We want a six-wheel, radio-controlled Mars rover for the web shop: a car that runs round the living room and the garden, then lifts a turret out of its roof at the press of a button and fires soft water-gel beads. It's for older kids. It sits in the middle of our price range, so cost matters, but it can't feel flimsy. Plan on 30,000 a year. Everything ships by parcel, and returns eat the margin, so it has to survive a 1 m drop in its carton and full-speed knocks into furniture without losing its steering.

With the turret down, keep it inside 400 x 220 x 180 mm, and under 1.5 kg with the battery. It should do 10 km/h on the flat, get up a 15-degree ramp, cross an 8 mm door sill, clear a 15 mm stone under the belly and turn round in a 1.5 m hallway. We promise 20 minutes of driving and 40 m of radio range. Damp grass is normal use; puddles aren't.

The muzzle should rise at least 40 mm, and the thing must never fire while the turret is down. Beads are 7 to 8 mm, two shots a second or better, at least 15 on board, and no more than 0.08 J each. We'll sell a clip-on bead magazine later: 30 g loaded, for a 13 mm filler hole with two 3 mm bayonet slots. Use the pack and charger we already stock: 7.4 V, 1,200 mAh lithium-ion, 67 x 37 x 19 mm, 80 g, with a latching three-pole plug rated at 3 A. A child mustn't be able to open the battery without a tool.

# The design

**What the targets ask of the car**

I budget 1.3 kg, or 12.8 N, which is 2.1 N a wheel. Four cases size the parts:
- Ramp: 12.8 N x (sin 15° + 0.05 rolling) = 4.0 N of push.
- Rough landing: ten times the static load, 21 N on a wheel.
- Head-on knock: 1.3 kg at up to 4.2 m/s, the unloaded top speed, about 11 J.
- Carton drop: 1 m stopped in about 10 mm, or 100 g.

**1. Six sprung wheels, a motor for each axle**

A rover's rocker linkage has no springs, so at 10 km/h a sill would jolt the whole body. I use independent wishbones, with axles at x = -115, 40 and 120 mm.

One central motor would need a shaft along the belly, where the battery lies. Six wheel motors would weigh 6 x 41.5 = 249 g. Three, one on each axle, weigh 125 g and stay on the sprung body. There is no differential: it saves parts, and the tyres scrub in turns.

**2. Enough push from a 3 A plug**

Each 280 motor turns at 19,000 rpm and drives three spur stages, 30/10 x 30/12 x 28/12 = 17.5:1. The ramp needs 4.0 N x 37 mm / 3 = 0.049 N·m an axle, against 0.14 at stall. That is about 1 A a motor, or 3 A in all. Without the last stage the same ramp would take 82% of stall and about 7 A.

Unloaded, the 74 mm wheels give 15 km/h. At a quarter of stall torque the motors keep three quarters of their speed, 11 km/h.

With no differential, one wheel may take a whole axle's torque. The half shaft's 3.2 mm neck then sees 16 x 140 / (π x 3.2³) = 22 MPa, against about 60 in shear for damp glass-filled nylon. A wheel jammed at speed adds the rotor's momentum, which is still to be worked out.

**3. Wheels that stay upright**

Upper and lower wishbones are equal and parallel, 42 mm long and 18 mm apart. The half shaft has the same length and slope, so it needs no sliding joint. The front track rods match it too, so a bump does not steer the wheels.

Wheel travel is 13 mm. The 0.8 mm wire springs have a rate of 0.94 N/mm, and the car's weight uses about 3 mm of the travel.

**4. Steering that gives way to the sofa**

A micro servo moves a rack through a 13 mm horn. Turning both front wheels at rest needs about 2 x 2.1 N x 0.8 x 13 mm x 13/19 = 30 N·mm at the servo. A rigid horn would pass every knock into its gears. Instead a preloaded torsion spring joins hub and horn: 2.5 N·mm a degree x 30 degrees = 75 N·mm before it yields. The servo gives 180.

**5. A turret that tilts**

A parallel lift would keep the barrel level, but needs more arms and pivots. A rear hinge needs two pins. A 19 mm crank and a 37 mm link raise the turret 17 degrees, and the muzzle 53 mm. The barrel then points upward, and the child aims by driving.

For a 0.15 kg turret the crank needs roughly 0.02 N·m; the gear motor stalls at 0.25. The crank stops at 160 degrees, short of dead centre, so a hand pushing the turret down slips the motor's clutch. One microswitch reports stowed and one raised; the controller fires only on the second.

**6. Air for soft beads**

Flywheels would pinch a soft bead whose size varies by 1 mm. A spring piston pushes it with air. The spring reaches 12 N when cocked; at the sector gear's 7.2 mm pitch radius that is 0.09 N·m, or 0.11 with friction, against 0.45 at stall. The 47:1 train turns the sector 235 times a minute unloaded, one shot a turn.

A cam on the sector draws the nozzle back while a bead drops. A silicone seal with a 6.8 mm lip holds the bead until the air comes.

**7. One hull carries everything**

The ABS hull has 1.6 mm walls. Two keel ribs inside and runners 4.4 mm deep underneath carry it past the wheel arches. The nylon bumper bears on the front runners and the chin, so its two screws do not take a knock alone. The battery loads from below, behind a door with two screws.

**8. Wires, water and radio**

All drive motors sit on the body, so only the launcher's two leads cross the turret hinge, in a loop. Only leads with like pins share a type of board socket. The drive, launcher and lift motors are bought suppressed, to protect the 2.4 GHz link. A resettable fuse holds 3 A to suit the plug, and a rocker switch cuts every drive. Wet beads drip into the turret well, which drains over the wheel arches.

**Making, at 30,000 a year**

- Hull, shells, gear cases, well and wheels: injection-moulded ABS. Ribs draw at 0.6 degrees; opening edges where the mould halves meet lean at 3.5.
- Lamps and glazing: moulded polycarbonate, cemented.
- Wishbones, uprights, steering knuckles and drive joints: moulded glass-filled nylon.
- Gears: moulded acetal and nylon, unlike materials at the first and last axle meshes.
- Tyres and filler cap: pressed rubber.
- Wishbone pins: cold-headed steel with a knurl. Axle shafts: steel, knurled and milled flat at the ends.
- Barrel: sawn aluminium tube, 10 mm outside.
- Bought: motors, servo, switches, pack, bushes, ball studs, LEDs, O-ring and screws.

**Assembly and service**

1. Build three gearboxes and screw them into the hull: middle, rear, front. Fit each one's suspension before the next, so that the press reaches the inner pins.
2. Add track rods, rack, servo and saver, then switch, board, headlamps and bumper.
3. Build the launcher and turret, hinge them to the well with its lift motor, and set the well on the hull's posts.
4. Lower the cabin and then the rear shell; eight screws go in from below.
5. Fit the wheels, one screw each, then the battery and its door.

Wheels, pack and board come out with a screwdriver. The suspension pins are pressed, so a gearbox is a workshop job.

**Check against the brief**

- Size: met. 355 x 196 x 159 mm on unloaded springs, against 400 x 220 x 180; 212 wide at full lock and full bump.
- Mass: 1.3 kg estimated, to be weighed.
- Speed: 11 km/h by calculation, to be tested.
- Ramp: to be tested. The motors need only about a third of their stall torque, but their 3 A and the electronics' share together pass the rating of fuse and plug, so at full throttle a long climb could open the fuse. The controller must therefore measure the pack's current and throttle the axle motors to keep the total under 3 A; the board has no current sensing yet. At 70% duty they would draw 0.7 x 3 A = 2.1 A from the pack, and the car would climb more slowly.
- Sill: met. The standing car has about 10 mm of wheel travel left for the 8 mm; at full speed a wheel may touch its stop.
- Stone: met. About 28 mm standing, 18 at full bump, against 15.
- Hallway: geometry gives a 1.1 m circle; tyre scrub will widen it, to be tested.
- Running time: 1.2 Ah / 2.9 A estimated mean = 25 minutes, to be tested.
- Radio range: to be tested.
- Muzzle rise: met, 53 mm against 40.
- No firing when down: the switch is there; the controller's code must be tested. The raised switch must also gate a second transistor in the launcher motor's supply, so that neither a slip in the code nor one shorted transistor can fire it; the circuit has only one so far. And the code must refuse while the stowed switch is pressed, in case the raised one sticks.
- Beads: about 20 on board and 3 a second under load, to be tested. At an estimated 19 m/s, a 0.22 g bead carries 0.04 J; to be measured.
- Magazine: missed by 0.15 mm. The filler hole is 13 mm, but draft narrows its two 3 mm slots to 2.85 at the mouth; the collar must open them to 3. The 30 g add about 0.004 N·m at the crank, well inside the motor's 0.25.
- Pack: met. The bay gives it 67.8 x 38 x 19.2 mm.
- Tool-only door: met when new. The car has no charging socket, so each charge means undoing the door's two screws, which will wear their threads in the ABS; brass inserts and machine screws must replace them.
- Knocks: missed at the front wheels, and to be tested on the bumper. The bumper's top bar will bend first. The bumper covers only the middle 87 mm; outside it a chair leg meets a front wheel, and the wishbones take the blow; a thin leg may slip inside the wheel and hit the track rod. The bumper must span the car's full 196 mm, on struts that pass outside the headlamps and brace it against the nose, or a blow on its end would wrench its two close-set screws; its stiffness, fixing, added weight and room for the turned wheels have to be worked out.
- Carton drop: to be tested. On its wheels the car would put 210 N through each, ten times the landing case, so a pulp tray in the carton must hold it by the hull, with the wheels clear; the tray is not drawn yet. Cemented trim is the next weak spot.
- Damp grass: closed gear cases and grease are the drive's only seals; to be tested.
- Cost: not costed. The many small moulded pieces are the risk; they and their moulds must be priced before release.

**Chair legs**

The wider bumper is not yet in the model that follows. It holds up the release, for it changes the bumper's mould and perhaps the hull's.

design.py (build123d, millimetres) builds the pieces and their assembly, and ends with product, the parts list, where each made piece names the folder of its shop programs. Its other words: bodies: what moves as one, the first standing still; joins: how the copies of a body hold; joints: a tree, each at 0 in the pose drawn; flexible: thin and springy; stops: copies that meet at the end of a range; loops: pins that close a linkage; couples: gears, screws, belts and cables; followers: pushed along until they touch; rolls: how it runs on the floor; springs: their two ends; cables: drawn only; order: each copy with the way it comes from, and how far; show: about six seconds of the product at work; along: threaded on before the wire is fixed; bends: pressed aside as the other moves; yearly: how many are made in a year; spec: the ratings, loads, sizes and flows of such a product; drives: what moves each axis; tools: tool points with their payload. Part 1 of 4:

FILE: design.py
"""Six-wheel Mars rover: a radio-controlled toy with a lifting gel-bead turret. The nose points to -x."""

import math
from functools import cache
from itertools import combinations

from build123d import *


# Moulding
WALL = 1.6
DRAFT = 1
FINE_DRAFT = 0.6  # ribs, bosses, bores
SHUT_DRAFT = 3.5  # edges of openings, along which the halves of a mould shut on each other
CORNER_R, POCKET_R = WALL / 2, 0.6  # inside corners of walls, and of pockets that a gear or a motor fills
FILM = 0.03  # cement between a trim piece and its seat
GATE_SINK, GATE_ROOM = 0.5, 2  # depth and width of the relief for a gate's vestige
BOSS_D, PILOT_D, CLEAR_D = 5.6, 2.0, 2.9  # for 2.6 mm tapping screws
SMALL_BOSS_D, SMALL_PILOT_D, SMALL_CLEAR_D = 4.8, 1.7, 2.5  # for 2.2 mm tapping screws
PEG_D = 2.4

# Stance
AXLES = FRONT_X, MIDDLE_X, REAR_X = -115, 40, 120
WHEEL_R = 37
SHAFT_Z = 50  # gearbox output
CUP_Y, KINGPIN_Y = 22, 62  # centres of the inner and the outer drive joint
BELLY_Y, BELLY_Z = 22, 36.4
FLOOR_Z = BELLY_Z + WALL

# Skin: corners (x, y, z) of the right half of each faceted block
RIM = [(-160, 68.5), (-118, 76), (-1, 76), (7, 80), (58, 86.5), (166, 86.5)]  # seam between hull and shells
NOSE_RIM = [(-160, 37.4, 68.5), (-118, 42.6, 76), (-88, 44.4, 76), (-1, 46.4, 76)]
WAIST_RIM = [(-1, 46.4, 76), (7, 52.6, 80), (58, 49.7, 86.5)]
TAIL_RIM = [(58, 54, 86.5), (61, 56.5, 86.5), (157, 56.5, 86.5), (166, 40, 86.5)]
HULL_BOW = [*NOSE_RIM, (-156.4, 29, 49), (-153.9, 24.1, 40), (-149, BELLY_Y, BELLY_Z), (-1, BELLY_Y, BELLY_Z)]
HULL_KNEE = [(-9, 45, 76), *WAIST_RIM[:2], (12, 52.3, 80.6), (12, 48, 74), (21.4, 22.6, 81), (21, 22.3, 48), (21, BELLY_Y, BELLY_Z), (-3, BELLY_Y, BELLY_Z), (-9, 20, 38)]
HULL_KEEL = [(-10, 21.8, BELLY_Z), (150, 21.8, BELLY_Z), (-10, 22.6, 76), (150, 22.8, 86.5)]
HULL_WAIST = [*WAIST_RIM[1:], (66, 49.2, 86.5), (8, 48.5, 74.5), (66, 45.5, 81.5), (8, 21, 58), (66, 21, 62), (2, 21, 77.5)]
HULL_FLARE = [*TAIL_RIM[:3], (59, 49, 80.5), (61, 51, 80.5), (150, 51, 80.5), (60, 21, 60.5), (150, 21, 60.5)]
HULL_STERN = [(139, 56, 86.5), *TAIL_RIM[2:], (165.4, 35.5, 60), (161, 24, 41), (155, BELLY_Y, BELLY_Z), (140, BELLY_Y, BELLY_Z), (157.5, 42, 64)]  # tail
CABIN_LOWER = [*NOSE_RIM, (-159.9, 37.6, 71.6), (-88, 44, 97), (-30, 45.4, 104), (-1, 45.9, 104), (-131.5, 33, 87.5), (-89, 41.6, 100), (-48, 41.6, 112), (-1, 41.6, 112)]
CABIN_SHOULDER = [(-50, 41.4, 111), (-36, 36.4, 118), (-29, 35.6, 122), (-1, 35.6, 124), (-18, 43, 116), (-1, 43.3, 117), (-50, 43.4, 100), (-1, 45.7, 100)]
CABIN_ROOF = [(-97.6, 10.5, 111.5), (-93, 34.8, 112), (-36, 35.4, 118), (-1, 35.4, 118), (-97.4, 10.5, 115.6), (-92.6, 34.6, 114.6),
              (-60, 34, 127), (-53, 32.5, 130.7), (-1, 32.8, 132), (-53, 20, 132.4), (-1, 20, 133), (-72, 10.5, 126.5)]
CABIN_HUMP = [(-75, 18, 122), (-70, 17, 129), (-62, 17, 132), (-50, 17, 134), (-50, 19, 126)]
CANOPY = [(-131, 31, 87.6), (-131.1, 30.9, 84.5), (-90, 39.6, 99.8), (-90, 40.4, 97.2), (-47, 39.4, 112.4), (-47, 40.6, 109.6), (-33, 39.6, 111),
          (-96.4, 10.5, 111.63), (-92, 31.5, 112.1), (-89, 34.6, 112.42), (-33, 35.2, 118.32)]
BODY_WAIST = [*WAIST_RIM, (66, 49.2, 86.5), (7.2, 52.2, 107.5), (66, 48.9, 112), (-0.6, 44, 117), (3, 33.4, 133.4), (-0.4, 31, 132.8), (66, 33.4, 133.4)]
BODY_PODS = [*TAIL_RIM, (58.4, 53.6, 115), (61.4, 56.1, 116), (156.6, 56.1, 116), (165.5, 39.5, 114), (58.8, 31.5, 138), (61.6, 32.6, 139.5), (154, 32.6, 139.5)]
SOLAR_PANEL = [(71, 32.9, 138.6), (155, 32.9, 138.6), (71, 54.8, 116.8), (155.5, 54.8, 116.8), (73, 35.5, 140.5), (152, 35.5, 140.5), (73, 54.9, 121.1), (153, 54.9, 121.1)]
TAIL_COVER = [(151, 24.6, 142.5), (172.5, 24.6, 134), (172.2, 24.8, 119), (167.6, 25.2, 110), (149, 26, 108.5), (149, 26, 138)]
TURRET_SKIRT_Z = 116
TURRET_NOSE = [(-50.2, 20, 132.6), (-49.5, 8.8, 139.3), (-0.7, 8.8, 143.4), (18, 8.8, 141), (18, 20, 133), (-50.5, 20.3, TURRET_SKIRT_Z), (18.3, 20.3, TURRET_SKIRT_Z)]
TURRET_HEAD = [(14, 20.6, 146.4), (66, 18, 149), (3.2, 32.4, 134), (56, 32.4, 134), (69, 24.6, 139), (2.9, 32.7, TURRET_SKIRT_Z), (56.2, 32.7, TURRET_SKIRT_Z), (69.4, 24.9, TURRET_SKIRT_Z)]
TURRET_DECK = [(66, 17.8, 149), (136.4, 17.8, 149), (58, 17.8, 147.5), (58, 25, 138.6), (140.4, 25, 138.6), (57.6, 25.4, TURRET_SKIRT_Z), (140.8, 25.4, TURRET_SKIRT_Z)]
TURRET_OPENING = [(0.8, 21), (0.8, 33.3), (56.6, 33.3), (69.6, 25.9), (142.8, 25.9)]
BARREL_SLOT_X, BARREL_SLOT_Y = -52.2, 21

# Trim
RIB_Y, RIB_W = 7.6, 4.2
RIB_LINE = [(-132.4, 86), (-132.4, 90), (-127, 93), (-98, 118.6), (-72.4, 133), (-52.6, 138), (-52.6, 130), (-70, 122), (-92, 108), (-126, 86)]
RIB_PEG_X = -58
RAIL_D = 2.4
RAIL_LINE = [(-135.5, 31, 86), (-132, 32.6, 88.3), (-89, 41, 100.6), (-50, 41, 112)]
BROW_POD = [(-94, 12.6, 114), (-89.3, 33, 114), (-90.6, 12.9, 122), (-86, 31.6, 122), (-77, 13, 127.4), (-77, 19.5, 127.4), (-76, 29, 119), (-76.5, 12.6, 114), (-76, 30, 114)]
BROW_PEG, BROW_PEG_Z = (-82, 20), (122.4, 117.2)
BROW_SLOTS, BROW_SLOT_PITCH = 5, 3.6
HOOD_EDGE, HOOD_SLOPE = (-159.9, 71.6), math.degrees(math.atan2(87.5 - 71.6, 159.9 - 131.5))
HOOD_BADGE = [(-146.5, 11, 78), (-145.2, 10.2, 80.6), (-133.5, 9.6, 90.3), (-132.7, 9.6, 90.3), (-132.5, 15.5, 86), (-146.5, 11, 76)]
NOSE_LENS_AT, NOSE_LENS_TURN = (14.2, 21.2), -7  # up the hood, and sideways
NOSE_LENS = [(-7, -9.6), (7, -6.4), (7, 6.4), (-7, 9.6)]
NOSE_LENS_H, NOSE_LENS_SEAT = 1.4, 0.4
SIDE_LAMP_X, SIDE_LAMP_Z, SIDE_LAMP_Y = (-31.6, -1.4), (81, 99.5), 48.8
SIDE_WINDOW = [(33, 122.4), (39.6, 122.3), (47, 118.2), (47.4, 106), (48.4, 101), (48.4, 98), (33, 98)]
SIDE_WINDOW_X = -20.6
SIDE_POD_X, SIDE_POD = (66, 137), [(54, 110.4), (56.6, 110), (63.6, 101.6), (63.6, 96), (56.8, 92.6), (54, 92.4)]
SIDE_POD_PEGS = [(80, 101), (123, 101)]
GRILLE_X, GRILLE_PITCH = (8, 52), 3.9
GRILLE = ["1111111100", "0110111010", "1101110011", "1101110111", "0001111110"]  # rows of dimples, top first
PIPE_D = 1.7
PIPE_RUNS = [[(67.5, 123), (68, 118.5), (71, 115), (140, 115), (142.8, 112.3), (142.8, 94), (142, 88.8)], [(142.8, 111), (146, 112), (146, 115), (151, 115), (152, 112), (152, 91), (150.5, 88.8), (133.5, 88.8), (131.5, 90.6)],
             [(142.8, 100.6), (147, 100), (147.8, 93.5), (152, 92.5)]]  # (x, z) on the flank
PIPE_TANKS = [((66.8, 135.4), (67.4, 123.6), 7.2), ((67.4, 124), (67.9, 119.4), 3.2), ((142.8, 109.8), (142.8, 101.8), 4), ((152, 109.4), (152, 93.8), 4.2)]
PIPE_PEGS = [(142.8, 106), (152, 101)]
WAIST_PIPE = [(53.6, 121.4), (55.2, 121.2), (55.6, 111.6), (55.6, 89), (57, 88.4)]
LED_D = 3
HEADLAMP_X, HEADLAMP_Z, HEADLAMP_LED = -154.2, (55, 67.6), (20, 64.4)
SIDE_LED, TAIL_LED, TAIL_WINDOW_D = (-16, 41.4, 90), (155.5, 12, 123), 5
BUMPER_D = 4.4
BUMPER_BARS = [(-180.3, -176.5, 41, 71.5), (-171, -168.5, 37, 54)]  # x in the middle, x and y at the ends, z
BUMPER_STRUT_Y, BUMPER_STRUT_W, BUMPER_T = 12, 3.8, 2.8
BUMPER_SCREWS = [(-134, -5.5), (-134, 5.5)]
COLLAR_X, COLLAR_R, COLLAR_TOP = 46, 20, 152.6
CAP_R, CAP_TOP, FILLER_D, CAP_GRIP = 13.4, 159, 13, 0.5
BAYONET_W = 3
HULL_PLATE = [(-53, 54.5), (-47, 74), (-9, 74), (-7.5, 52.5)]  # (x, z) on the bow's flank
HULL_PANEL = [(-40.5, 60.6), (-37.5, 67.4), (-19.5, 67.4), (-21, 60.6)]  # stands on the plate
HULL_GUSSET = [(-89, 74.6), (-73, 74.6), (-79, 58.6)]
HULL_BAR = [(-57, 68), (-55.4, 73.4), (-53, 73.4), (-54.6, 68)]
HULL_BOLTS = [*((x, z) for z in (56.2, 69.7) for x in (-44.4, -34.1, -23.8, -13.5)), (-46.4, 63), (-12.6, 63)]
HULL_RIVETS = [(-84.6, 70.4), (-82, 66.4), (-79.4, 62.4), (-77.8, 66.4), (-76.2, 70.4), (-59, 69.6)]
LAMP_BAR_Y, LAMP_LENS_Y = (14.6, 16.8), 17.6
ARMOUR = [[(-71, 112.6), (-61, 122), (-60.6, 125.8), (-52.7, 128.6), (-30.4, 127.8), (-30.4, 112.6)], [(-29.4, 112.6), (-29.4, 127.8), (-1, 125.6), (-1, 112.6)]]  # (x, z) over the side window
ARMOUR_T, HOOD_STRIP, BROW_RIDGE_Y, NOSE_RIM_X = 0.6, (0.3, 17, -6.2, 6.2), (13.2, 19.5), -48.4
CORNER_RIBS = range(122, 135, 3)  # heights on the rear shoulders
FRONT_ARCH = [(FRONT_X - 24, 66), (FRONT_X + 1, 74.2), (FRONT_X + 24, 65)]  # (x, z) on its arc
HATCH_X, HATCH_Y = (84.5, 129.5), 12.6
GRAB_BARS = [(17.5, 16.6), (80, 11.7), (133, 11.7)]  # x, half length

# Hull, inside
ARCH_IN, ARCH_KNEE_Z = 12.8, 64  # under the knee the arches close in
ARCHES = [(MIDDLE_X - 19, MIDDLE_X + 19, 45), (REAR_X - 17, REAR_X + 21, 47)]  # from x, to x, outer y
SILL_LINE, SILL_TOP = [(-146, 35.2), (-118, 37.4), (-80, 40.4)], 87  # its inner face
KEEL_Y, KEEL_TOP = (10.35, 12.35), SHAFT_Z
RUNNERS, RUNNER_Y, RUNNER_H = [(-146, -82), (1, 152)], (10, 12.4), 4.4  # from x, to x
RAM_D = 5  # the press reaches the inner wishbone pins through holes of this size
BAY_X, BAY_Y, BAY_TOP = (-79.4, -2.7), 19.2, 57.4
PACK = (67, 37, 19)  # two 18650 cells in a sleeve
PLUG, PLUG_X, PACK_FLOOR = (5.2, 24, 9.5), BAY_X[1] - 3.2, BELLY_Z + 1.8
LEAD_HOLE = (BAY_X[1] - 9.2, BAY_X[1] - 0.4, 6, 18)  # passes the battery lead's VH plug
DOOR_SCREWS = [(-84.2, 0), (2.1, 0)]
NOSE_POST, NOSE_POST_TOP = (-145, 26), 69
POSTS_X, POST_Y, POST_TOP = (13, 92, 148), 42, 108
POST_D, WELL_D = 9, 6.2
SWITCH_X, SWITCH_CUT = 82, (19.4, 13)
BOARD_X, BOARD_Z, BOARD = -41.5, 64.5, (62, 62, 1.6)
BOARD_HOLES = [(-27.5, 0), (27.5, 0)]
PITCHES = {"NV": 5, "VH": 3.96, "XH": 2.5, "XA": 2.5, "PH": 2, "ZH": 1.5}  # JST series; only leads with like pins share a plug
SOCKETS = {  # centre on the board, series, poles, and the way from pole to pole
    "battery": ((14.5, -13), "VH", 2, 180), "switch": ((21, -24.5), "NV", 2, 0),
    "front motor": ((0, 26.5), "XH", 2, 0), "middle motor": ((11, 26.5), "XH", 2, 0), "rear motor": ((22, 26.5), "XH", 2, 0),
    # The rest stand ahead of the turret well, where a hand reaches them until the cabin goes on
    "servo": ((-26.5, -23), "PH", 3, 90), "headlamps": ((-26.5, -10.5), "PH", 4, 90), "indicators": ((-26.5, 10.5), "PH", 4, 90),
    "tail lamps": ((-19.5, -23), "PH", 4, 90), "limit switches": ((-19.5, -10.5), "ZH", 4, 90), "launcher motor": ((-19.5, 9), "XA", 2, 90), "lift motor": ((-19.5, 25), "PH", 2, -90)}
RADIO_AT, AERIAL, AERIAL_Z = (-4, -12), (8, 25, 0.6), 102
AERIAL_SOCKET = (RADIO_AT[0] + 4.7, RADIO_AT[1] + 4.5)

# Suspension
PIVOT_Y, PIVOT_Z = 16, 9  # inner wishbone pins, above and below the output
REACH, DROOP = KINGPIN_Y - CUP_Y, SHAFT_Z - WHEEL_R
ARM_L, ARM_ANGLE = math.hypot(REACH, DROOP), math.degrees(math.atan2(DROOP, REACH))
HUB_PIN_U = PIVOT_Y - CUP_Y  # outer pins, inboard of the kingpin
BUMP = 18
ARM_T, EYE_R = 4, 2.9
ARM_IN, ARM_OUT = (7, 13), (3.8, 10)  # the eyes along the inner and the outer pin
PIN_D, PIN_HEAD_D, PIN_HEAD_H = 2.5, 4.2, 1.2
PIN_RUN, PIN_GRIP = 2.7, 2.48  # holes that turn on a pin, and that hold its knurl
INNER_PIN_L, OUTER_PIN_L, SHORT_PIN_L, SPRING_ROD_L, KINGPIN_L = 26, 20, 16, 15, 6.2
STRUT_X, STRUT_TOP, STRUT_ON_ARM = 6, (28.4, 33), 32.6  # behind the axle; y, and z over the output; along the upper wishbone
STRUT_PIN_X = -8.5  # head of the pin through the foot
FORK = (3.8, 8.25)  # the ears that carry a spring unit, to each side of it
STRUT_FOOT = (PIVOT_Y + STRUT_ON_ARM * REACH / ARM_L, PIVOT_Z - STRUT_ON_ARM * DROOP / ARM_L)
STRUT_L = math.dist(STRUT_TOP, STRUT_FOOT)
STRUT_STROKE = STRUT_L - math.dist(STRUT_TOP, (PIVOT_Y + STRUT_ON_ARM * math.cos(math.radians(BUMP - ARM_ANGLE)), PIVOT_Z + STRUT_ON_ARM * math.sin(math.radians(BUMP - ARM_ANGLE))))
GUIDE_D, GUIDE_L, GUIDE_FLOOR, GUIDE_SEAT, EYE_SEAT, SEAT_D = 7.2, 19, 2, 5, 9.5, 10
COIL_D, COIL_WIRE, COIL_TURNS, COIL_FREE = 9.4, 0.8, 6, 26
COIL_L = STRUT_L - GUIDE_SEAT - EYE_SEAT

# Drive joints and hubs
BALL_D, DRIVE_PIN_D, CUP_D, CUP_SLOT = 6, 2, 9.6, 3.8
CUP_MOUTH, STUB_MOUTH = (2, 0.4), (3.2, 1.5)  # reach beyond the ball's centre, and length of the flare; the outer joint bends 33 degrees at full lock
HUB_BUSH, HUB_BUSH_U = (8, 12, 8), 6.6  # bore, outside, length
HUB_LIP_U = HUB_BUSH_U - 1  # the bush lies against a lip, and the wheel holds it there
HEX_AF, HEX_END = 7, 18.8
KNUCKLE_Z, JAW_Z = (5.3, 8.5), (8.7, 12)

# Steering
TRACK_ARM, TRACK_OUT, TRACK_BALL_Z = 19, 3, 5.4  # the knuckle's ball: ahead, outboard, above
STUD_BALL_D, STUD_H, TRACK_LIP = 4.8, 3.4, 1.5
RACK_X, RACK_Y, RACK_Z = FRONT_X - TRACK_ARM, CUP_Y + TRACK_OUT, SHAFT_Z + TRACK_BALL_Z + STUD_H
RACK_W, RACK_T, RACK_TRAVEL, RACK_FORK, RACK_FORK_H = 6, 4, 8.6, 3.4, 4
KEEPER_Y = RACK_FORK + RACK_TRAVEL + 0.2
SERVO_X, SERVO_Z, HORN_R, HORN_PIN_D = -145.4, 56.2, 13, 3
SERVO_CASE, SERVO_EARS, SERVO_HOLES = (22.8, 12.2, 22.7), 32.3, (-8.6, 19.2)
SERVO_AXIS, SERVO_DOWN, SERVO_COLLAR, SERVO_SPLINE = 6.1, 15.9, 10.8, (4.8, 13.8)
SPLINE_TEETH, SPLINE_DEPTH = 21, 0.25
HORN_Z, HORN_JOURNAL_D, SAVER_HUB_D, SAVER_POST_W, SAVER_POST_X = (11, 12.8), 7.2, 8.8, 3.5, (7.9, 10.1)
SAVER_WIRE, SAVER_R, SAVER_TURNS, SAVER_PITCH, SAVER_LEG, SAVER_PRELOAD = 1.1, 5.5, 3, 1.2, 14.6, 30  # 2.5 N mm a degree: it yields at 0.075 N m, and passes 0.18 at most
SAVER_LEG_Y, SAVER_Z = (SAVER_POST_W + SAVER_WIRE) / 2, HORN_Z[1] + 0.1 + SAVER_WIRE / 2  # the lower leg's centre
SAVER_TOP = SAVER_Z + SAVER_TURNS * SAVER_PITCH + SAVER_WIRE / 2 + 0.2
STEER = 41  # at the servo; 26 to 27 at the wheels

# Wheel; u runs outward from the kingpin
TYRE_U, TYRE_SEAT_R, TYRE_WALL, TREADS, TREAD_DEPTH = (4.8, 22), 31.5, 2.2, 22, 0.7
HUB_FACE_U, HUB_WEB_U, HUB_BARREL_R = 2.6, 15.4, 26
DOME = [(35.3, 22), (30.9, 29.5), (21.6, 35.2)]  # radius, u
MOUTH_R, RING_R, RING_U = 18.7, 21.6, (34.6, 36)
RING_GATE_R, RING_GROOVE_W = 20.2, 1.2  # a groove in the ring's seat takes the gate's vestige and spare cement
FINS, WHEEL_PEG_R = 16, 15.8

# Gears, module 0.6
MODULE, SHIFT, BACKLASH = 0.6, 0.3, 0.1
PINION_Z, WHEEL_Z, STEP_Z, FINAL_Z = 10, 30, 12, 28
WHEEL_W, STEP_W = 3.5, 5.5
WEB_R, WEB_T = (3.2, 6.4), 1.8  # a cluster wheel's web, between hub and rim
FIRST_MESH, INNER_MESH, LAST_MESH = (MODULE * z / 2 for z in (PINION_Z + WHEEL_Z, STEP_Z + WHEEL_Z, STEP_Z + FINAL_Z))
DRIVE_RATIO = WHEEL_Z / PINION_Z * WHEEL_Z / STEP_Z * FINAL_Z / STEP_Z
GEAR_PIN_D, GEAR_PIN_L = 2, 16
TRAIN_ANGLE = 44
CASE_R, CASE_Y, CASE_SPLIT = 11.5, 12, 0.8
CLUSTER_Y, FINAL_Y = (-6.5, -2.3), 3.7  # where each cluster's wheel meets its pinion; the final gear's right face
CASE_FEET, FOOT_SCREW_Y, FOOT_L = (-12.4, 14), 6, 5.8  # before and behind the axle
AXLE_D, AXLE_L, AXLE_FLAT, AXLE_FLAT_L = 4, 34.6, 3.3, 5
AXLE_BUSH = (4, 8, 4)
MOTOR_280 = dict(d=24.2, flats=18.3, body=30.8, boss=8, boss_h=2, shaft=10, tabs=3.5)
PILOT_PLAY = 0.1  # of the motor's front boss in its bore

# Turret lift
HINGE, HINGE_Y = (134, 132), 26
LIFT_AXIS, CRANK_R, LINK_L = (12, 104), 19, 37
LINK_PIN = (LIFT_AXIS[0], LIFT_AXIS[1] - CRANK_R + LINK_L)
LINK_Y, LINK_T, STUB_D, CRANK_WEB = -7.6, 3, 4.4, 1.4
LIFT, LOBE_LAG = 160, 10  # the crank stops short of dead centre, so that a push on the turret slips the clutch
WELL_X, WELL_Y, WELL_Z = (-54, 143), 26, 90
LIFT_MOTOR_Y = 24  # the gear motor's mounting face
TT_BOX, TT_SHAFT, TT_HOLES, TT_TABS = (37.6, 22.5, 18.8), (5.4, 3.7, 9), (20.5, 17.5), 7.5
MICRO, MICRO_FREE, MICRO_PRESS, MICRO_PLUNGER_X = (13.3, 5.3, 6.5), 8.7, 1.45, 1.5  # it trips at 0.8, and bottoms at 2.2
MICRO_PITCH = 5.08  # its terminals, from the plunger's end: COM, NO, NC
TURRET_RESTS = (7.3, 18.5)
STOWED_SWITCH, RAISED_SWITCH = (38, -4), (LIFT_AXIS[0], 1.4)  # their plungers
CRANK_SLOT, CURB_H = (-9.5, LIFT_AXIS[0] + 6, LINK_Y - LINK_T - 3.4, -2.6), 3
DRAINS, DRAIN_D = [(24, 20), (106, 20)], 4  # over the open wheel arches
LEAD_NOTCH_Y, LEAD_NOTCH_Z = (13.7, 21.3), 103

# Launcher
BORE_Z, OUTLET_X, OUTLET_Y = 130, (34.6, 43.2), 4.4  # the hopper's outlet; for soft beads of 7 to 8
BARREL_D, BARREL_WALL, BARREL_L, BREECH_X, BREECH_CONE_D = 10, 1.3, 77, 27, 8.2
THROAT_D, THROAT = 10.4, [(7.3, BREECH_X), (6.8, 28.4), (6.8, 29), (7.5, 29.7), (7.5, 33.4), (8.9, OUTLET_X[0])]  # bore and x: lip, chamber and feed cone
CYLINDER_X, CYLINDER_L, CYLINDER_BORE, SPOUT_D, SPOUT_L, AIR_D = 59.6, 30.8, 16, 5.4, 14, 3.6
CYLINDER_KEY, KEY_W, KEY_TOP = (5, 8), 2, 10.6  # behind the front face; it stands in a window of the case, and carries the gate
NOZZLE_D, NOZZLE_X, FEED_STROKE, TAPPET_STOP_X = 8.4, (33.5, 49), 10.4, 43  # the nozzle squeezes the seal's cone by 0.2
STIRRER_Y, STIRRER_Z = (4.35, 6.15), (4.7, 11)  # a blade on the tappet, beside the outlet
TAPPET_Y, TAPPET_H, FIN_X, FIN_Y = (9.9, 11.7), 4, (95.1, 98.1), (6, 8.4)  # its arm runs beside the cylinder, and its fin hangs before the cam
CAM_PIN_D, CAM_PIN_R, CAM_DWELL, CAM_TAIL_W, SECTOR_POST_D = 2.4, 5.4, 38, 1.56, 4.2
PISTON_X, PISTON_L, PISTON_D, PISTON_STROKE = CYLINDER_X + WALL, 38.8, 11, 22.6
RAIL_W, RAIL_TOP = 2, 7  # keeps the piston's rack over the sector
SEAL, SEAL_X = (12.5, 2), 3.2  # O-ring bore and cord; its place behind the crown
RACK_MODULE, SECTOR_Z, SECTOR_TEETH, RACK_PITCH_R, RACK_LEAD = 0.8, 18, 7, 6.6, 2  # the first tooth waits so far ahead of the sector's axis
SECTOR = (99.2, BORE_Z - RACK_PITCH_R - RACK_MODULE * SECTOR_Z / 2)
PAWL_TIP, PAWL_L, PAWL_T, PAWL_Y, PAWL_ROOT = (SECTOR[0] + 4.1, SECTOR[1] - 7.6), 13, 1, (-7.9, -4.6, 4), (5, 2)  # y: the leaf's edges, and the root's end
PAWL_GATE_X = PAWL_TIP[0] + PAWL_L + PAWL_ROOT[0] / 2
TRAIN_Z = 108.6
LAUNCH_CLUSTER_Y, SECTOR_Y, LAUNCH_MOTOR_Y = (-17, -13, -9), -4.5, -11
SOCKET_SLOT, SOCKET_PLAY = 0.5, (0.08, 0.14, 0.14)  # of the clusters' pins in the lid: along the slots, and across their mouths
LAUNCH_RATIO = WHEEL_Z / PINION_Z * (WHEEL_Z / STEP_Z) ** 3
MAIN_SPRING_X, MAIN_SPRING = (PISTON_X + 8, 127), dict(wire=0.7, outer=8, turns=24, free=90)
TAPPET_SPRING_X, TAPPET_SPRING_Y, TAPPET_SPRING, SPIGOT_PEG_L = (FIN_X[1], MAIN_SPRING_X[1]), 8.3, dict(wire=0.4, outer=4, turns=28, free=43), 5
TAPPET_END_X = TAPPET_SPRING_X[1] - SPIGOT_PEG_L - FEED_STROKE - 1
HOPPER_X, HOPPER_Y, HOPPER_Z, HOPPER_WALL = (16.5, 53.4), 19, (134.5, 136.5, 146), 1.5  # z: the outlet's rim, the floor over the barrel, and the top
HOPPER_FALL, HOPPER_LEAN, HOPPER_TAPER = 0.22, 0.6, 0.3  # slopes: the floor across, and the back upward and across
LAUNCH_SCREWS = [(30, 121.2), (104, 103.2), (118, 119.6)]
LAUNCH_LUGS, LUG_T = [(5, 12, 129), (127, 16, 136.4)], 2  # the screw, and the underside


# ---------------------------------------------------------------- outlines and drafted features

def join(*solids):
    add(list(solids))


def cut(*solids):
    add(list(solids), mode=Mode.SUBTRACT)


def polar(r, angle, about=(0, 0)):
    return about[0] + r * math.cos(math.radians(angle)), about[1] + r * math.sin(math.radians(angle))


def polygon(points):
    """A point's third value is the radius of its corner."""
    area = sum(a[0] * b[1] - a[1] * b[0] for a, b in zip(points, [*points[1:], points[0]]))
    face = Face(Wire.make_polygon([p[:2] for p in (points if area > 0 else points[::-1])]))
    for u, v, r in (p for p in points if len(p) == 3):
        face = face.fillet_2d(r, face.vertices().sort_by_distance((u, v))[:1])
    return face


def rect(u0, u1, v0, v1, r=0):
    face = polygon([(u0, v0), (u1, v0), (u1, v1), (u0, v1)])
    return face.fillet_2d(r, face.vertices()) if r else face


def disc(at, r):
    return Face(Wire.make_circle(r, Plane((*at, 0))))


def slot(a, b, r):
    with BuildSketch() as outline:
        SlotCenterPoint(((a[0] + b[0]) / 2, (a[1] + b[1]) / 2), b, 2 * r)
    return outline.face()


def flatted(at, d, flats, angle=0):
    """A circle with two flats, which face along angle."""
    with BuildSketch() as outline:
        with Locations(at):
            Circle(d / 2)
            Rectangle(flats, d + 1, rotation=angle, mode=Mode.INTERSECT)
    return outline.face()


def hexagon(at, r):
    return polygon([polar(r, 60 * k, at) for k in range(6)])


def prism(axis, outline, start, end, draft=FINE_DRAFT):
    """An outline, in (y, z), (x, z) or (x, y), drawn along that axis from start; it narrows toward end by the draft."""
    face = polygon(outline) if isinstance(outline, list) else outline
    length = abs(end - start)
    solid = Solid.extrude_taper(face, (0, 0, length), draft) if draft else Solid.extrude(face, (0, 0, length))
    plane, sign = {"x": (Plane.YZ, 1), "y": (Plane.XZ, -1), "z": (Plane.XY, 1)}[axis]
    return plane.offset(sign * start).location * (solid if sign * (end - start) > 0 else solid.mirror(Plane.XY))


def edges_at(shape, axis, level):
    return shape.edges().filter_by(lambda edge: all(abs(tuple(edge @ t)["xyz".index(axis)] - level) < 0.001 for t in (0, 0.4, 1)))


def rounded(solid, axis, level, r=CORNER_R):
    """With a radius on every edge that lies at this level of the axis."""
    return solid.fillet(r, edges_at(solid, axis, level))


def pocket(axis, outline, start, end, r=CORNER_R):
    """A drafted prism with a radius round its end."""
    return rounded(prism(axis, outline, start, end), axis, end, r)


def sharp_edges(solid, least=42):
    """Each edge at which a solid's faces turn by so many degrees or more, and their two normals."""
    normals = {}
    for face in solid.faces():
        for edge in face.edges():
            normals.setdefault(edge, []).append(face.normal_at(edge @ 0.5))
    return [(edge, pair[0], pair[-1]) for edge, pair in normals.items() if pair[0].get_angle(pair[-1]) >= least]


def inside_corners(solid):
    return ShapeList(edge for edge, a, b in sharp_edges(solid) if solid.is_inside(edge @ 0.5 + (a - b).normalized() * 0.05))


def footed(solid, axis, level, r=CORNER_R):
    """A rib or boss with a radius round its root, where it stands on a floor at this level of the axis."""
    box, k = solid.bounding_box(), "xyz".index(axis)
    spans = [(low - 2, high + 2) for low, high in zip(box.min, box.max)]
    spans[k] = level, level + math.copysign(2, level - tuple(box.center())[k])
    floor = block(*(end for span in spans for end in span))
    whole = solid + floor
    return whole.fillet(r, edges_at(inside_corners(whole), axis, level)) - floor


def waisted(axis, outline, middle, half, draft=DRAFT):
    """A prism that is widest on its parting plane."""
    return prism(axis, outline, middle, middle + half, draft) + prism(axis, outline, middle, middle - half, draft)


def peg(axis, at, d, start, end, draft=FINE_DRAFT):
    """A round boss or core pin along an axis, of diameter d at start."""
    spot = {"x": (start, *at), "y": (at[0], start, at[1]), "z": (*at, start)}[axis]
    plane = Plane(spot, z_dir=Vector(*(float(axis == a) for a in "xyz")) * (end - start))
    length = abs(end - start)
    return Solid.make_cone(d / 2, d / 2 - length * math.tan(math.radians(draft)), length, plane) if draft else Solid.make_cylinder(d / 2, length, plane)


def bore(axis, at, d, start, end):
    return peg(axis, at, d, start, end, 0)


def block(x0, x1, y0, y1, z0, z1):
    return Solid.make_box(abs(x1 - x0), abs(y1 - y0), abs(z1 - z0), Plane((min(x0, x1), min(y0, y1), min(z0, z1))))


def rod(a, b, d):
    way = Vector(b) - Vector(a)
    return Solid.make_cylinder(d / 2, way.length, Plane(a, z_dir=way))


def ball(at, d):
    return Pos(at) * Rot(37, 53, 0) * Solid.make_sphere(d / 2)


def tubing(points, d):
    """Straight runs with a slightly fuller knuckle at each corner."""
    return [rod(a, b, d) for a, b in zip(points, points[1:])] + [ball(p, d + 0.16) for p in points]


def turned(profile, axis=Axis.Z):
    """A profile of (radius, place along the axis), revolved."""
    face = Plane.XZ.location * polygon(profile) if axis.direction.Z else Pos(axis.position) * polygon([(x, r, *corner) for r, x, *corner in profile])
    return Solid.revolve(face, 360, axis)


def both_sides(*solids):
    return [*solids, *(s.mirror(Plane.XZ) for s in solids)]


def facet_planes(corners, whole=True):
    """Outward normal and distance of each facet of the convex block round these corners and their mirror images."""
    points = [*corners, *((x, -y, z) for x, y, z in corners if whole)]
    planes = {}
    for a, b, c in combinations(points, 3):
        u, v = [q - p for p, q in zip(a, b)], [q - p for p, q in zip(a, c)]
        n = (u[1] * v[2] - u[2] * v[1], u[2] * v[0] - u[0] * v[2], u[0] * v[1] - u[1] * v[0])
        if (size := math.hypot(*n)) > 1e-6:
            heights = [sum(k * (q - p) for k, p, q in zip(n, a, point)) / size for point in points]
            for sign in (1, -1):
                if max(sign * h for h in heights) < 1e-6:
                    normal = [sign * k / size for k in n]
                    planes[tuple(round(k, 5) for k in normal)] = Vector(normal), sum(k * p for k, p in zip(normal, a))
    return list(planes.values())


def looks(normal, ways):
    return any(normal.dot(Vector(way)) > (0.04 if way == DOWN else 0.88) for way in ways)


def faceted(corners, inset=0, open_to=(), whole=True):
    """A block trimmed facet by facet. With inset, the room inside its walls; facets that look toward open_to have no wall."""
    solid = block(-300, 300, -200, 200, -100, 300)
    for normal, distance in facet_planes(corners, whole):
        shift = -1 if looks(normal, open_to) else inset
        solid = solid.split(Plane(normal * (distance - shift), z_dir=normal), Keep.BOTTOM)
    return solid


def flank_y(corners, x, z):
    """How far out the right flank of a faceted block lies."""
    return min((d - n.X * x - n.Z * z) / n.Y for n, d in facet_planes(corners) if n.Y > 1e-3)


def top_z(corners, x, y):
    return min((d - n.X * x - n.Y * y) / n.Z for n, d in facet_planes(corners) if n.Z > 1e-3)


def fused(solids):
    return solids[0].fuse(*solids[1:]).clean()


def cove(edge, a, b, r=CORNER_R):
    """A strip that fills a straight corner to a radius, and runs on past its ends; a and b point into the walls."""
    run, mitre = edge % 0 * (edge.length + 24), (a + b) / (1 + a.dot(b))
    centre = edge @ 0.5 - run / 2 - mitre * r
    arc = Edge.make_three_point_arc(*(centre + way * r for way in (a, mitre.normalized(), b)))
    back = Wire.make_polygon([centre + way * r for way in (b, b * 3, mitre * 3, a * 3, a)], close=False)
    return Solid.extrude(Face(Wire([arc, *back.edges()])), run)


def blunted(room, open_to, others=()):
    """A convex room with a radius along each sharp edge, but for those of its open facets and those that lie in other rooms."""
    for edge, a, b in sharp_edges(room):
        hidden = all(any(other.is_inside(edge @ t) for other in others) for t in (0.1, 0.5, 0.9))
        if edge.length > 4 and not (hidden or looks(a, open_to) or looks(b, open_to)):
            room -= cove(edge, a, b)
    return room


def one_room(rooms, open_to):
    return fused([blunted(room, open_to, [other for other in rooms if other is not room]) for room in rooms])


def gear_outline(teeth, shift=0, module=MODULE, keep=None):
    """Involute teeth of 20 degrees, the first on +x; keep: only so many, counted anticlockwise."""
    pitch_r, pressure = module * teeth / 2, math.radians(20)
    base, tip, root = pitch_r * math.cos(pressure), pitch_r + module * (1 + shift), pitch_r - module * (1.25 - shift)
    involute = lambda a: math.tan(a) - a
    thickness = module * (math.pi / 2 + 2 * shift * math.tan(pressure)) - BACKLASH / 2
    half = lambda r: math.degrees(thickness / 2 / pitch_r + involute(pressure) - involute(math.acos(min(base / r, 1))))
    low = max(base, root)
    edges, count = [], keep or teeth
    for k in range(count):
        here, after = 360 * k / teeth, 360 * (k + 1) / teeth if k + 1 < count else 360
        flanks = [[polar(r, here + way * half(r)) for r in (low, (low + tip) / 2, tip)] for way in (-1, 1)]
        edges += [Edge.make_three_point_arc(*flanks[0]), Edge.make_line(flanks[0][2], flanks[1][2]), Edge.make_three_point_arc(*flanks[1][::-1])]
        gap = [polar(root, a) for a in (here + half(low), (here + after) / 2, after - half(low))]
        edges.append(Edge.make_three_point_arc(*gap))
        if low > root:
            edges += [Edge.make_line(polar(root, here - half(low)), flanks[0][0]), Edge.make_line(flanks[1][0], gap[0])]
    return Face(Wire(edges))


def meshed(angle, teeth, centre, other_teeth, other_centre):
    """The angle of a gear that meshes with one that stands at angle."""
    toward = math.degrees(math.atan2(other_centre[1] - centre[1], other_centre[0] - centre[0]))
    return toward + 180 + 180 / other_teeth - (angle - toward) * teeth / other_teeth


UP, DOWN, AHEAD, ASTERN = (0, 0, 1), (0, 0, -1), (-1, 0, 0), (1, 0, 0)
SIDES = LEFT, RIGHT = -1, 1
ORIGIN = (0, 0)
TRAIN = [polar(s, TRAIN_ANGLE) for s in (LAST_MESH + INNER_MESH + FIRST_MESH, LAST_MESH + INNER_MESH, LAST_MESH, 0)]  # motor, two clusters, output
CASE_SCREWS = [polar(t, TRAIN_ANGLE + 90, polar(s, TRAIN_ANGLE)) for s, t in ((12, 13.4), (21, -13.4), (49.8, 0))]
LAST_CLUSTER_X = SECTOR[0] - math.sqrt(INNER_MESH**2 - (SECTOR[1] - TRAIN_Z) ** 2)
LAUNCH_TRAIN = [*((LAST_CLUSTER_X - s, TRAIN_Z) for s in (2 * INNER_MESH + FIRST_MESH, 2 * INNER_MESH, INNER_MESH, 0)), SECTOR]  # motor, three clusters, sector
BORE_AXIS = Axis((0, 0, BORE_Z), (1, 0, 0))


# ---------------------------------------------------------------- skin

HULL_BLOCKS = HULL_BOW, HULL_KNEE, HULL_KEEL, HULL_WAIST, HULL_FLARE, HULL_STERN
CABIN_BLOCKS = CABIN_LOWER, CABIN_SHOULDER, CABIN_ROOF, CABIN_HUMP
TURRET_BLOCKS = TURRET_NOSE, TURRET_HEAD, TURRET_DECK
HOOD = Pos(HOOD_EDGE[0], 0, HOOD_EDGE[1]) * Rot(0, -HOOD_SLOPE, 0)


def beside_rim(way):
    """All that lies above (1) or below (-1) the seam."""
    line = [(-220, RIM[0][1]), *RIM, (220, RIM[-1][1])]
    return prism("y", [*line, (220, 80 + 120 * way), (-220, 80 + 120 * way)], -120, 120, 0)


@cache
def hull_skin():
    return fused([faceted(b) for b in HULL_BLOCKS]) - beside_rim(1)


@cache
def hull_room():
    return one_room([faceted(b, WALL, [UP]) for b in HULL_BLOCKS], [UP])


@cache
def cabin_skin(grow=0):
    return fused([faceted(b, -grow) for b in CABIN_BLOCKS]) - beside_rim(-1)


@cache
def cabin_room():
    return one_room([*(faceted(b, WALL, [DOWN, ASTERN]) for b in CABIN_BLOCKS[:3]), faceted(CABIN_HUMP, WALL, [DOWN])], [DOWN, ASTERN])


@cache
def body_skin(grow=0):
    return fused([faceted(b, -grow) for b in (BODY_WAIST, BODY_PODS)]) - beside_rim(-1)


def panel_room(wall=WALL + 0.4):
    """The wall follows each solar panel outward."""
    return faceted([*SOLAR_PANEL[4:], *((x, y + 0.4, 100) for x, y, _ in SOLAR_PANEL[4:])], wall, [DOWN], whole=False)


@cache
def body_room():
    return one_room([faceted(b, WALL, [DOWN]) for b in (BODY_WAIST, BODY_PODS)] + both_sides(panel_room()), [DOWN])


@cache
def turret_skin(grow=0):
    return fused([faceted(b, -grow) for b in TURRET_BLOCKS])


@cache
def turret_room():
    return one_room([faceted(b, WALL, [DOWN]) for b in TURRET_BLOCKS], [DOWN])


# ---------------------------------------------------------------- hull

def screw_wells():
    """Place, top and bottom of each hollow post that a shell screw goes up through."""
    return [((NOSE_POST[0], s * NOSE_POST[1]), NOSE_POST_TOP, BELLY_Z) for s in SIDES] + [((x, s * POST_Y), POST_TOP, 56) for x in POSTS_X for s in SIDES]


def hull_pockets():
    """What is hollowed from below: the battery bay, its lead's way and the screw wells."""
    plug_rib = prism("z", rect(PLUG_X - PLUG[0] / 2, BAY_X[1] + 1, -0.7, 0.7), BAY_TOP + 0.5, PACK_FLOOR + PLUG[2] + 0.2)
    return [pocket("z", rect(*BAY_X, -BAY_Y, BAY_Y, 1), BELLY_Z - 0.1, BAY_TOP, POCKET_R) - plug_rib, prism("z", rect(*LEAD_HOLE, 1), BAY_TOP - 1, BAY_TOP + 2),
            *(peg("z", at, WELL_D, low, top - WALL) for at, top, low in screw_wells()),
            *(peg("z", at, PILOT_D, BELLY_Z, BELLY_Z + 8) for at in (*DOOR_SCREWS, *BUMPER_SCREWS))]


def rear_arch(x0, x1, y):
    """Where it passes the upright flank of the keel, its ends lean"""
    upper = prism("z", rect(x0, x1, ARCH_IN - 0.3, y + 0.4, 3), 87, BELLY_Z - 1)
    drawn_in = (87 - ARCH_KNEE_Z) * math.tan(math.radians(FINE_DRAFT))
    lower = prism("z", rect(x0 + drawn_in, x1 - drawn_in, ARCH_IN - 1.5, y + 4, 4), ARCH_KNEE_Z, BELLY_Z - 1, SHUT_DRAFT)
    return upper & (lower + block(x0, x1, ARCH_IN - 2, y + 4, ARCH_KNEE_Z, 87))


def hull_windows():
    """What is cut from above: the middle and rear wheel arches, room for the motor pods and the headlamp opening."""
    pods = [prism("z", rect(x + 11.9, x + 42, 5, y + 0.3), 87, SHAFT_Z + 10) for x, y in zip(AXLES, (33.8, 36.5, 33.8))]
    lamp = prism("x", [(-31.5, 69), (-27, HEADLAMP_Z[0]), (27, HEADLAMP_Z[0]), (31.5, 69)], -162, HEADLAMP_X - 1.6, 0)
    return [*both_sides(*(rear_arch(*arch) for arch in ARCHES)), *pods, lamp]


def front_arches():
    """Cut from below, under the sills."""
    fore, _, aft = FRONT_ARCH
    with BuildSketch() as outline:
        with BuildLine():
            ThreePointArc(*FRONT_ARCH)
            Polyline(aft, (aft[0], 30), (fore[0], 30), fore)
        make_face()
    arch = prism("y", outline.face(), 0, 60, 0) & prism("z", rect(fore[0] + 0.05, aft[0] - 0.05, ARCH_IN - 0.3, 55, 3), BELLY_Z - 1, 80)
    return both_sides(arch + spring_notch())


def spring_notch():
    """The front spring swings out here, under the sill."""
    x, half = FRONT_X + STRUT_X, SEAT_D / 2 + 1.8
    return prism("z", rect(x - half, x + half, 32, 48), 60, SILL_TOP, SHUT_DRAFT) & prism("x", [(30, 60), (30, 85.5), (34, 85.5), (46, 71.3), (46, 60)], x - 9, x + 9, 0)


def sill():
    """A beam over the front arch ties the nose to the flank; it stands inside the cabin, and locates it."""
    (x0, _), _, (x1, _) = SILL_LINE
    beam = prism("z", [*SILL_LINE, (x1, 50), (x0, 50)], 58, SILL_TOP) & prism("y", [(x0, 58), (x0, SILL_TOP), (x1 - 20, SILL_TOP), (x1, RIM[1][1] + 1), (x1, 58)], 30, 50, 0)
    return beam & (faceted(CABIN_LOWER, WALL + 0.15, [DOWN, ASTERN]) + beside_rim(-1))


def wheelhouse_wall(face, back):
    """It closes an end of an arch, and its back meets the flank in a radius."""
    way = math.copysign(1, back - face)
    wall = prism("z", rect(*sorted((face, back + 1.4 * way)), 19, 52), BELLY_Z + 0.5, 73)
    behind = prism("z", rect(*sorted((back - 0.5 * way, back + 3 * way)), 5, 60), 87, BELLY_Z)
    return wall.cut(*(blunted(room, [UP]) for b in HULL_BLOCKS if (room := faceted(b, WALL, [UP]) & behind)))


def keel():
    """Two ribs along the floor, which rise to carry the rack and are notched for the gear cases, and the cross ribs that stand between their feet."""
    notches = [prism("y", [(x + u, SHAFT_Z + v) for u, v in ((-7.4, -13), (7.4, -13), (7.5, -10), (19, 1), (-12.1, 1), (-12, -4), (-7.5, -10))], 0, 20, 0) for x in AXLES]
    top = RACK_Z + RACK_T
    side = [(RACK_X - 5, FLOOR_Z - 1), (166, FLOOR_Z - 1), (166, KEEL_TOP), (RACK_X + 4.9, KEEL_TOP), (RACK_X + 4.7, top), (RACK_X - 4.7, top)]
    lean, room = (top + 0.5 - BELLY_Z) * math.tan(math.radians(FINE_DRAFT)), faceted([*HULL_STERN, (-170, BELLY_Y, BELLY_Z), (-170, 56, 86.5)], WALL, [UP])
    spans, lanes = ((-160, BAY_X[0] - WALL + lean), (BAY_X[1] + WALL - lean, 170)), ((0, KEEL_Y[0] + lean), (KEEL_Y[1] - lean, 18))
    channels = [blunted(prism("z", rect(*span, *lane), top + 1, BELLY_Z) & room, [UP]) for span in spans for lane in lanes]
    rib = prism("y", side, KEEL_Y[0] - 1, KEEL_Y[1] + 1, 0).cut(*notches, *channels)
    faces = [(x + foot + way * (FOOT_L / 2 + 0.1), way) for x in AXLES for foot, way in zip(CASE_FEET, (1, -1))]
    return [*both_sides(*rib.solids()), *(prism("z", rect(*sorted((x, x + way * 1.5)), -KEEL_Y[0] - 1, KEEL_Y[0] + 1), BELLY_Z + 0.5, FLOOR_Z + 2) for x, way in faces)]


def runners():
    """They carry the keel on under the gear cases, and guard the screw heads; the bumper bears on the front pair."""
    low = BELLY_Z - RUNNER_H
    sides = [[(x0, FLOOR_Z), (x0 + 0.05, low + 1.4), (x0 + 3, low), (x1 - 9, low), (x1 + 1, FLOOR_Z - 1)] for x0, x1 in RUNNERS]
    near, far = RUNNER_Y
    section = [(near - 1, FLOOR_Z - 1), (near - 1, BELLY_Z), (near, BELLY_Z, CORNER_R), (near + 0.05, low), (far - 0.05, low), (far, BELLY_Z, CORNER_R), (far + 1, BELLY_Z), (far + 1, FLOOR_Z - 1)]
    return both_sides(*(prism("x", section, -160, 160, 0) & prism("y", side, 0, 20, 0) for side in sides))


def ram_holes(end=170):
    """The middle and rear wishbone pins are pressed in through the stern."""
    return [bore("x", (s * PIVOT_Y, SHAFT_Z + z), RAM_D, 152, end) for s in SIDES for z in (-PIVOT_Z, PIVOT_Z)]


def pin_slots():
    """The lower front wishbone pins go in through the chin."""
    half = RAM_D / 2 + 0.3
    return both_sides(prism("z", rect(-156.3, -141.7, PIVOT_Y - half, PIVOT_Y + half), BELLY_Z - 1, 44, SHUT_DRAFT))


def bow(x, z, lift):
    """A point on the right flank of the bow."""
    return x, flank_y(HULL_BOW, x, z) + lift, z


def bow_plate(outline, foot, top):
    """A bevelled plate; its upper bevel is long, so that it draws."""
    middle_x, middle_z = (sum(values) / len(outline) for values in zip(*outline))
    rise = top - foot
    face = [(x + math.copysign(0.8 * rise, middle_x - x), z + (0.4 if z < middle_z else -2.4) * rise) for x, z in outline]
    return faceted([bow(*at, foot) for at in outline] + [bow(*at, top) for at in face], whole=False)


def hull_plates():
    heads = [(HULL_BOLTS, 4.6, 0.35, 0.8), (HULL_RIVETS[:-1], 3, 0, 0.65), (HULL_RIVETS[-1:], 2.6, -0.1, 0.5)]  # flat cones
    return [bow_plate(HULL_PLATE, -0.3, 0.7), bow_plate(HULL_PANEL, 0.3, 1.3), bow_plate(HULL_GUSSET, -0.3, 0.5), bow_plate(HULL_BAR, -0.2, 0.5),
            *(Plane(bow(*at, seat), z_dir=(0, 0.87, -0.5)).location * peg("z", ORIGIN, d, 0, high, 62) for places, d, seat, high in heads for at in places)]

def make_hull():
    low = BELLY_Z + 0.5
    with BuildPart() as fittings:
        join(footed(prism("z", rect(BAY_X[0] - WALL, BAY_X[1] + WALL, -BAY_Y - WALL, BAY_Y + WALL, 2.6), low, BAY_TOP + WALL), "z", FLOOR_Z))
        join(*(peg("z", at, POST_D - (bottom == BELLY_Z) * 0.4, bottom + 0.5, top) for at, top, bottom in screw_wells()))
        join(*(footed(peg("z", at, BOSS_D + 1.4 * (at in DOOR_SCREWS), low, BELLY_Z + 9.4), "z", FLOOR_Z) for at in (*DOOR_SCREWS, *BUMPER_SCREWS)))
        join(*(footed(peg("z", (BOARD_X + x, y), SMALL_BOSS_D + 0.4, BAY_TOP + 1, BOARD_Z), "z", BAY_TOP + WALL) for x, y in BOARD_HOLES))
        join(*both_sides(*(prism("z", rect(BOARD_X + x - 0.7, BOARD_X + x + 0.7, 18, 20.4), BAY_TOP + 1, BOARD_Z) for x in (-15, 15))))  # rests under the board's sockets
        walls = [(FRONT_ARCH[2][0], FRONT_ARCH[2][0] + 2.4), *(wall for x0, x1, _ in ARCHES for wall in ((x0 + 0.5, x0 - 2), (x1 - 0.5, x1 + 2)))]
        join(*both_sides(*(wheelhouse_wall(*wall) for wall in walls)))
        join(*keel(), *both_sides(sill()))
        cut(block(RACK_X - RACK_W / 2 - 0.15, RACK_X + RACK_W / 2 + 0.15, -14, 14, RACK_Z - 0.1, 70))  # the rack's channel
        join(prism("z", rect(-158, HEADLAMP_X + 1.9, -21, 21), low, HEADLAMP_Z[0]), prism("z", rect(HEADLAMP_X - 1.6, HEADLAMP_X - 0.05, -13.4, 13.4), HEADLAMP_Z[0] - 1, HEADLAMP_Z[1]))
        for y, reach in zip(SERVO_HOLES, (-1, 1)):  # servo posts; the far one stands outside the pin slot
            join(prism("z", rect(SERVO_X - 2.5, SERVO_X + 2.5, y + reach * 3 - 5.3 * (reach > 0), y + reach * 3 + 5.3 * (reach < 0)), low, SERVO_Z))
    with BuildPart() as hull:
        add(hull_skin())
        join(*both_sides(*hull_plates()), *runners())
        cut(hull_room() - fittings.part)
        join(fittings.part & beside_rim(1) & block(-200, 200, -50, 50, 60, 120))
        cut(*hull_windows())
        cut(*front_arches())
        cut(*hull_pockets(), *pin_slots(), *ram_holes())
        cut(*(bore("z", at, CLEAR_D, top - 2, top) for at, top, _ in screw_wells()))
        cut(*(bore("z", (x + foot, s * FOOT_SCREW_Y), CLEAR_D, BELLY_Z, FLOOR_Z + 0.1) for x in AXLES for foot in CASE_FEET for s in SIDES))
        cut(*(peg("z", (BOARD_X + x, y), SMALL_PILOT_D, BOARD_Z, BOARD_Z - 5.8) for x, y in BOARD_HOLES))
        cut(*(peg("z", (SERVO_X, y), SMALL_PILOT_D, SERVO_Z, SERVO_Z - 8) for y in SERVO_HOLES))
        with Locations((SWITCH_X, 0, BELLY_Z)):
            Box(*SWITCH_CUT, 2 * WALL + 0.2, mode=Mode.SUBTRACT)
    return hull.part


def make_battery_door():
    pack_end = BAY_X[0] + PACK[0] + 0.8
    with BuildPart() as door:
        join(prism("z", rect(BAY_X[0] - 1, BAY_X[1] + 1, -BAY_Y - 1, BAY_Y + 1, 3), BELLY_Z, BELLY_Z - WALL, 5))
        join(prism("z", slot(*DOOR_SCREWS, 4), BELLY_Z, BELLY_Z - WALL, 5))
        join(prism("z", rect(BAY_X[0] + 0.3, BAY_X[1] - 0.3, -BAY_Y + 0.3, BAY_Y - 0.3, 2), BELLY_Z, PACK_FLOOR, 5))  # a rim locates it and carries the pack
        cut(prism("z", rect(BAY_X[0] + 1.8, pack_end - 0.2, -7.5, 7.5, 1), PACK_FLOOR, BELLY_Z, 5), *both_sides(prism("z", rect(BAY_X[0] + 1.8, pack_end - 0.2, 10.5, BAY_Y - 1.8, 1), PACK_FLOOR, BELLY_Z, 5)))
        join(*both_sides(prism("z", rect(PLUG_X - 2.4, PLUG_X + 2.4, PLUG[1] / 2 + 0.1, PLUG[1] / 2 + 1.5), PACK_FLOOR, PACK_FLOOR + 2, 3)))  # a cradle for the plug
        join(prism("z", rect(pack_end, pack_end + 1.5, -9, 9), PACK_FLOOR, PACK_FLOOR + 8, DRAFT))  # keeps the pack off the plug
        cut(*(bore("z", at, CLEAR_D, BELLY_Z - 2, BELLY_Z) for at in DOOR_SCREWS))
    return door.part


def bumper_strut():
    """Centre line (x, z) of the struts, from the top bar back under the chin."""
    return [(BUMPER_BARS[0][0], BUMPER_BARS[0][3]), (BUMPER_BARS[1][0], BUMPER_BARS[1][3]), (-153, BELLY_Z - BUMPER_T / 2)]


def make_bumper():
    with BuildPart() as bumper:
        for middle, end, y, z in BUMPER_BARS:
            with BuildLine() as path:
                FilletPolyline((end, -y, z), (middle, 12 - y, z), (middle, y - 12, z), (end, y, z), radius=30)
            with BuildSketch(Plane(path.line @ 0, z_dir=path.line % 0)):
                Circle(BUMPER_D / 2)
            sweep(path=path.line)
            join(*(ball((end, s * y, z), BUMPER_D + 0.2) for s in SIDES))
        line = [Vector(x, BUMPER_STRUT_Y, z) for x, z in bumper_strut()]
        w, h = BUMPER_STRUT_W / 2, BUMPER_D / 2 + 0.1
        section = [(w, 0), (w - 0.06, h), (0.06 - w, h), (-w, 0), (0.06 - w, -h), (w - 0.06, -h)]
        join(*both_sides(*(Plane(a, x_dir=(0, 1, 0), z_dir=b - a).location * prism("z", section, 0, (b - a).length, 0) for a, b in zip(line, line[1:]))))
        web = prism("z", rect(line[1].X, -150, BUMPER_STRUT_Y - 1.1, BUMPER_STRUT_Y + 1.1), BELLY_Z, HEADLAMP_Z[0] - 2) & prism("y", [*bumper_strut()[1:], (-153, line[1].Z)], 0, 20, 0)
        join(*both_sides(web - faceted(HULL_BOW, -0.05)))  # webs lead a knock into the hull's chin
        plates = rect(-156.5, RUNNERS[0][0] - 0.1, -15.5, 15.5, 2), rect(-152, BUMPER_SCREWS[0][0] + 3.8, 0.15 - RUNNER_Y[0], RUNNER_Y[0] - 0.15, 2)
        shoulders, tongue = (waisted("z", plate, BELLY_Z - BUMPER_T / 2, BUMPER_T / 2, 3) for plate in plates)
        join(shoulders, rounded(tongue, "z", BELLY_Z))  # its shoulders bear on the runners, and its tongue lies between them
        cut(*(bore("z", at, CLEAR_D, BELLY_Z - 4, BELLY_Z) for at in BUMPER_SCREWS), block(-153, -140, -20, 20, BELLY_Z, 45), block(-160, -140, -20, 20, 25, BELLY_Z - BUMPER_T))
    return bumper.part


def make_headlamp_bar():
    low, high = HEADLAMP_Z
    with BuildPart() as bar:
        join(prism("x", [(-26.5, low), (26.5, low), (28.5, high), (-28.5, high)], HEADLAMP_X, HEADLAMP_X + WALL, 0))
        join(*both_sides(prism("x", [(LAMP_LENS_Y, low + 1), (26, low + 1), (28, high - 0.6), (LAMP_LENS_Y, high - 0.6)], HEADLAMP_X, HEADLAMP_X - 2.6, 8)))
        join(*both_sides(prism("x", rect(*LAMP_BAR_Y, low + 0.2, high - 0.2), HEADLAMP_X, HEADLAMP_X - 3.2, 4)))
        join(*both_sides(peg("x", HEADLAMP_LED, 5.4, HEADLAMP_X + 1, HEADLAMP_X + 4, 2)))
        cut(*both_sides(bore("x", HEADLAMP_LED, LED_D + 0.1, HEADLAMP_X + 4, HEADLAMP_X - 0.6)))
    return bar.part


# ---------------------------------------------------------------- cabin

def nose_lens_place(side):
    return HOOD * Pos(NOSE_LENS_AT[0], side * NOSE_LENS_AT[1], -NOSE_LENS_SEAT) * Rot(0, 0, -side * NOSE_LENS_TURN)


def barrel_slot():
    return prism("z", rect(BARREL_SLOT_X - 0.2, 5, -BARREL_SLOT_Y - 0.2, BARREL_SLOT_Y + 0.2), 140, 116)


def glazing_seat(grow=FILM):
    """The glazing goes in from below."""
    return faceted([*CANOPY, *((x, y + 0.2, z - 20) for x, y, z in CANOPY[1:6:2])], -grow)


def cabin_lug():
    """Reaches back under the rear shell, onto the first post."""
    return prism("z", [(-2.6, 36.8), (8, 36.8), (11, 38), (16.6, 38), (16.6, 45.4), (9.6, 45.4), (4, 42), (-2.6, 42)], POST_TOP + WALL, POST_TOP + 2 * WALL, 0)


def armour(outline):
    return Pos(0, ARMOUR_T, 0) * faceted(CABIN_ROOF) & prism("y", outline, 33, 37, 0)
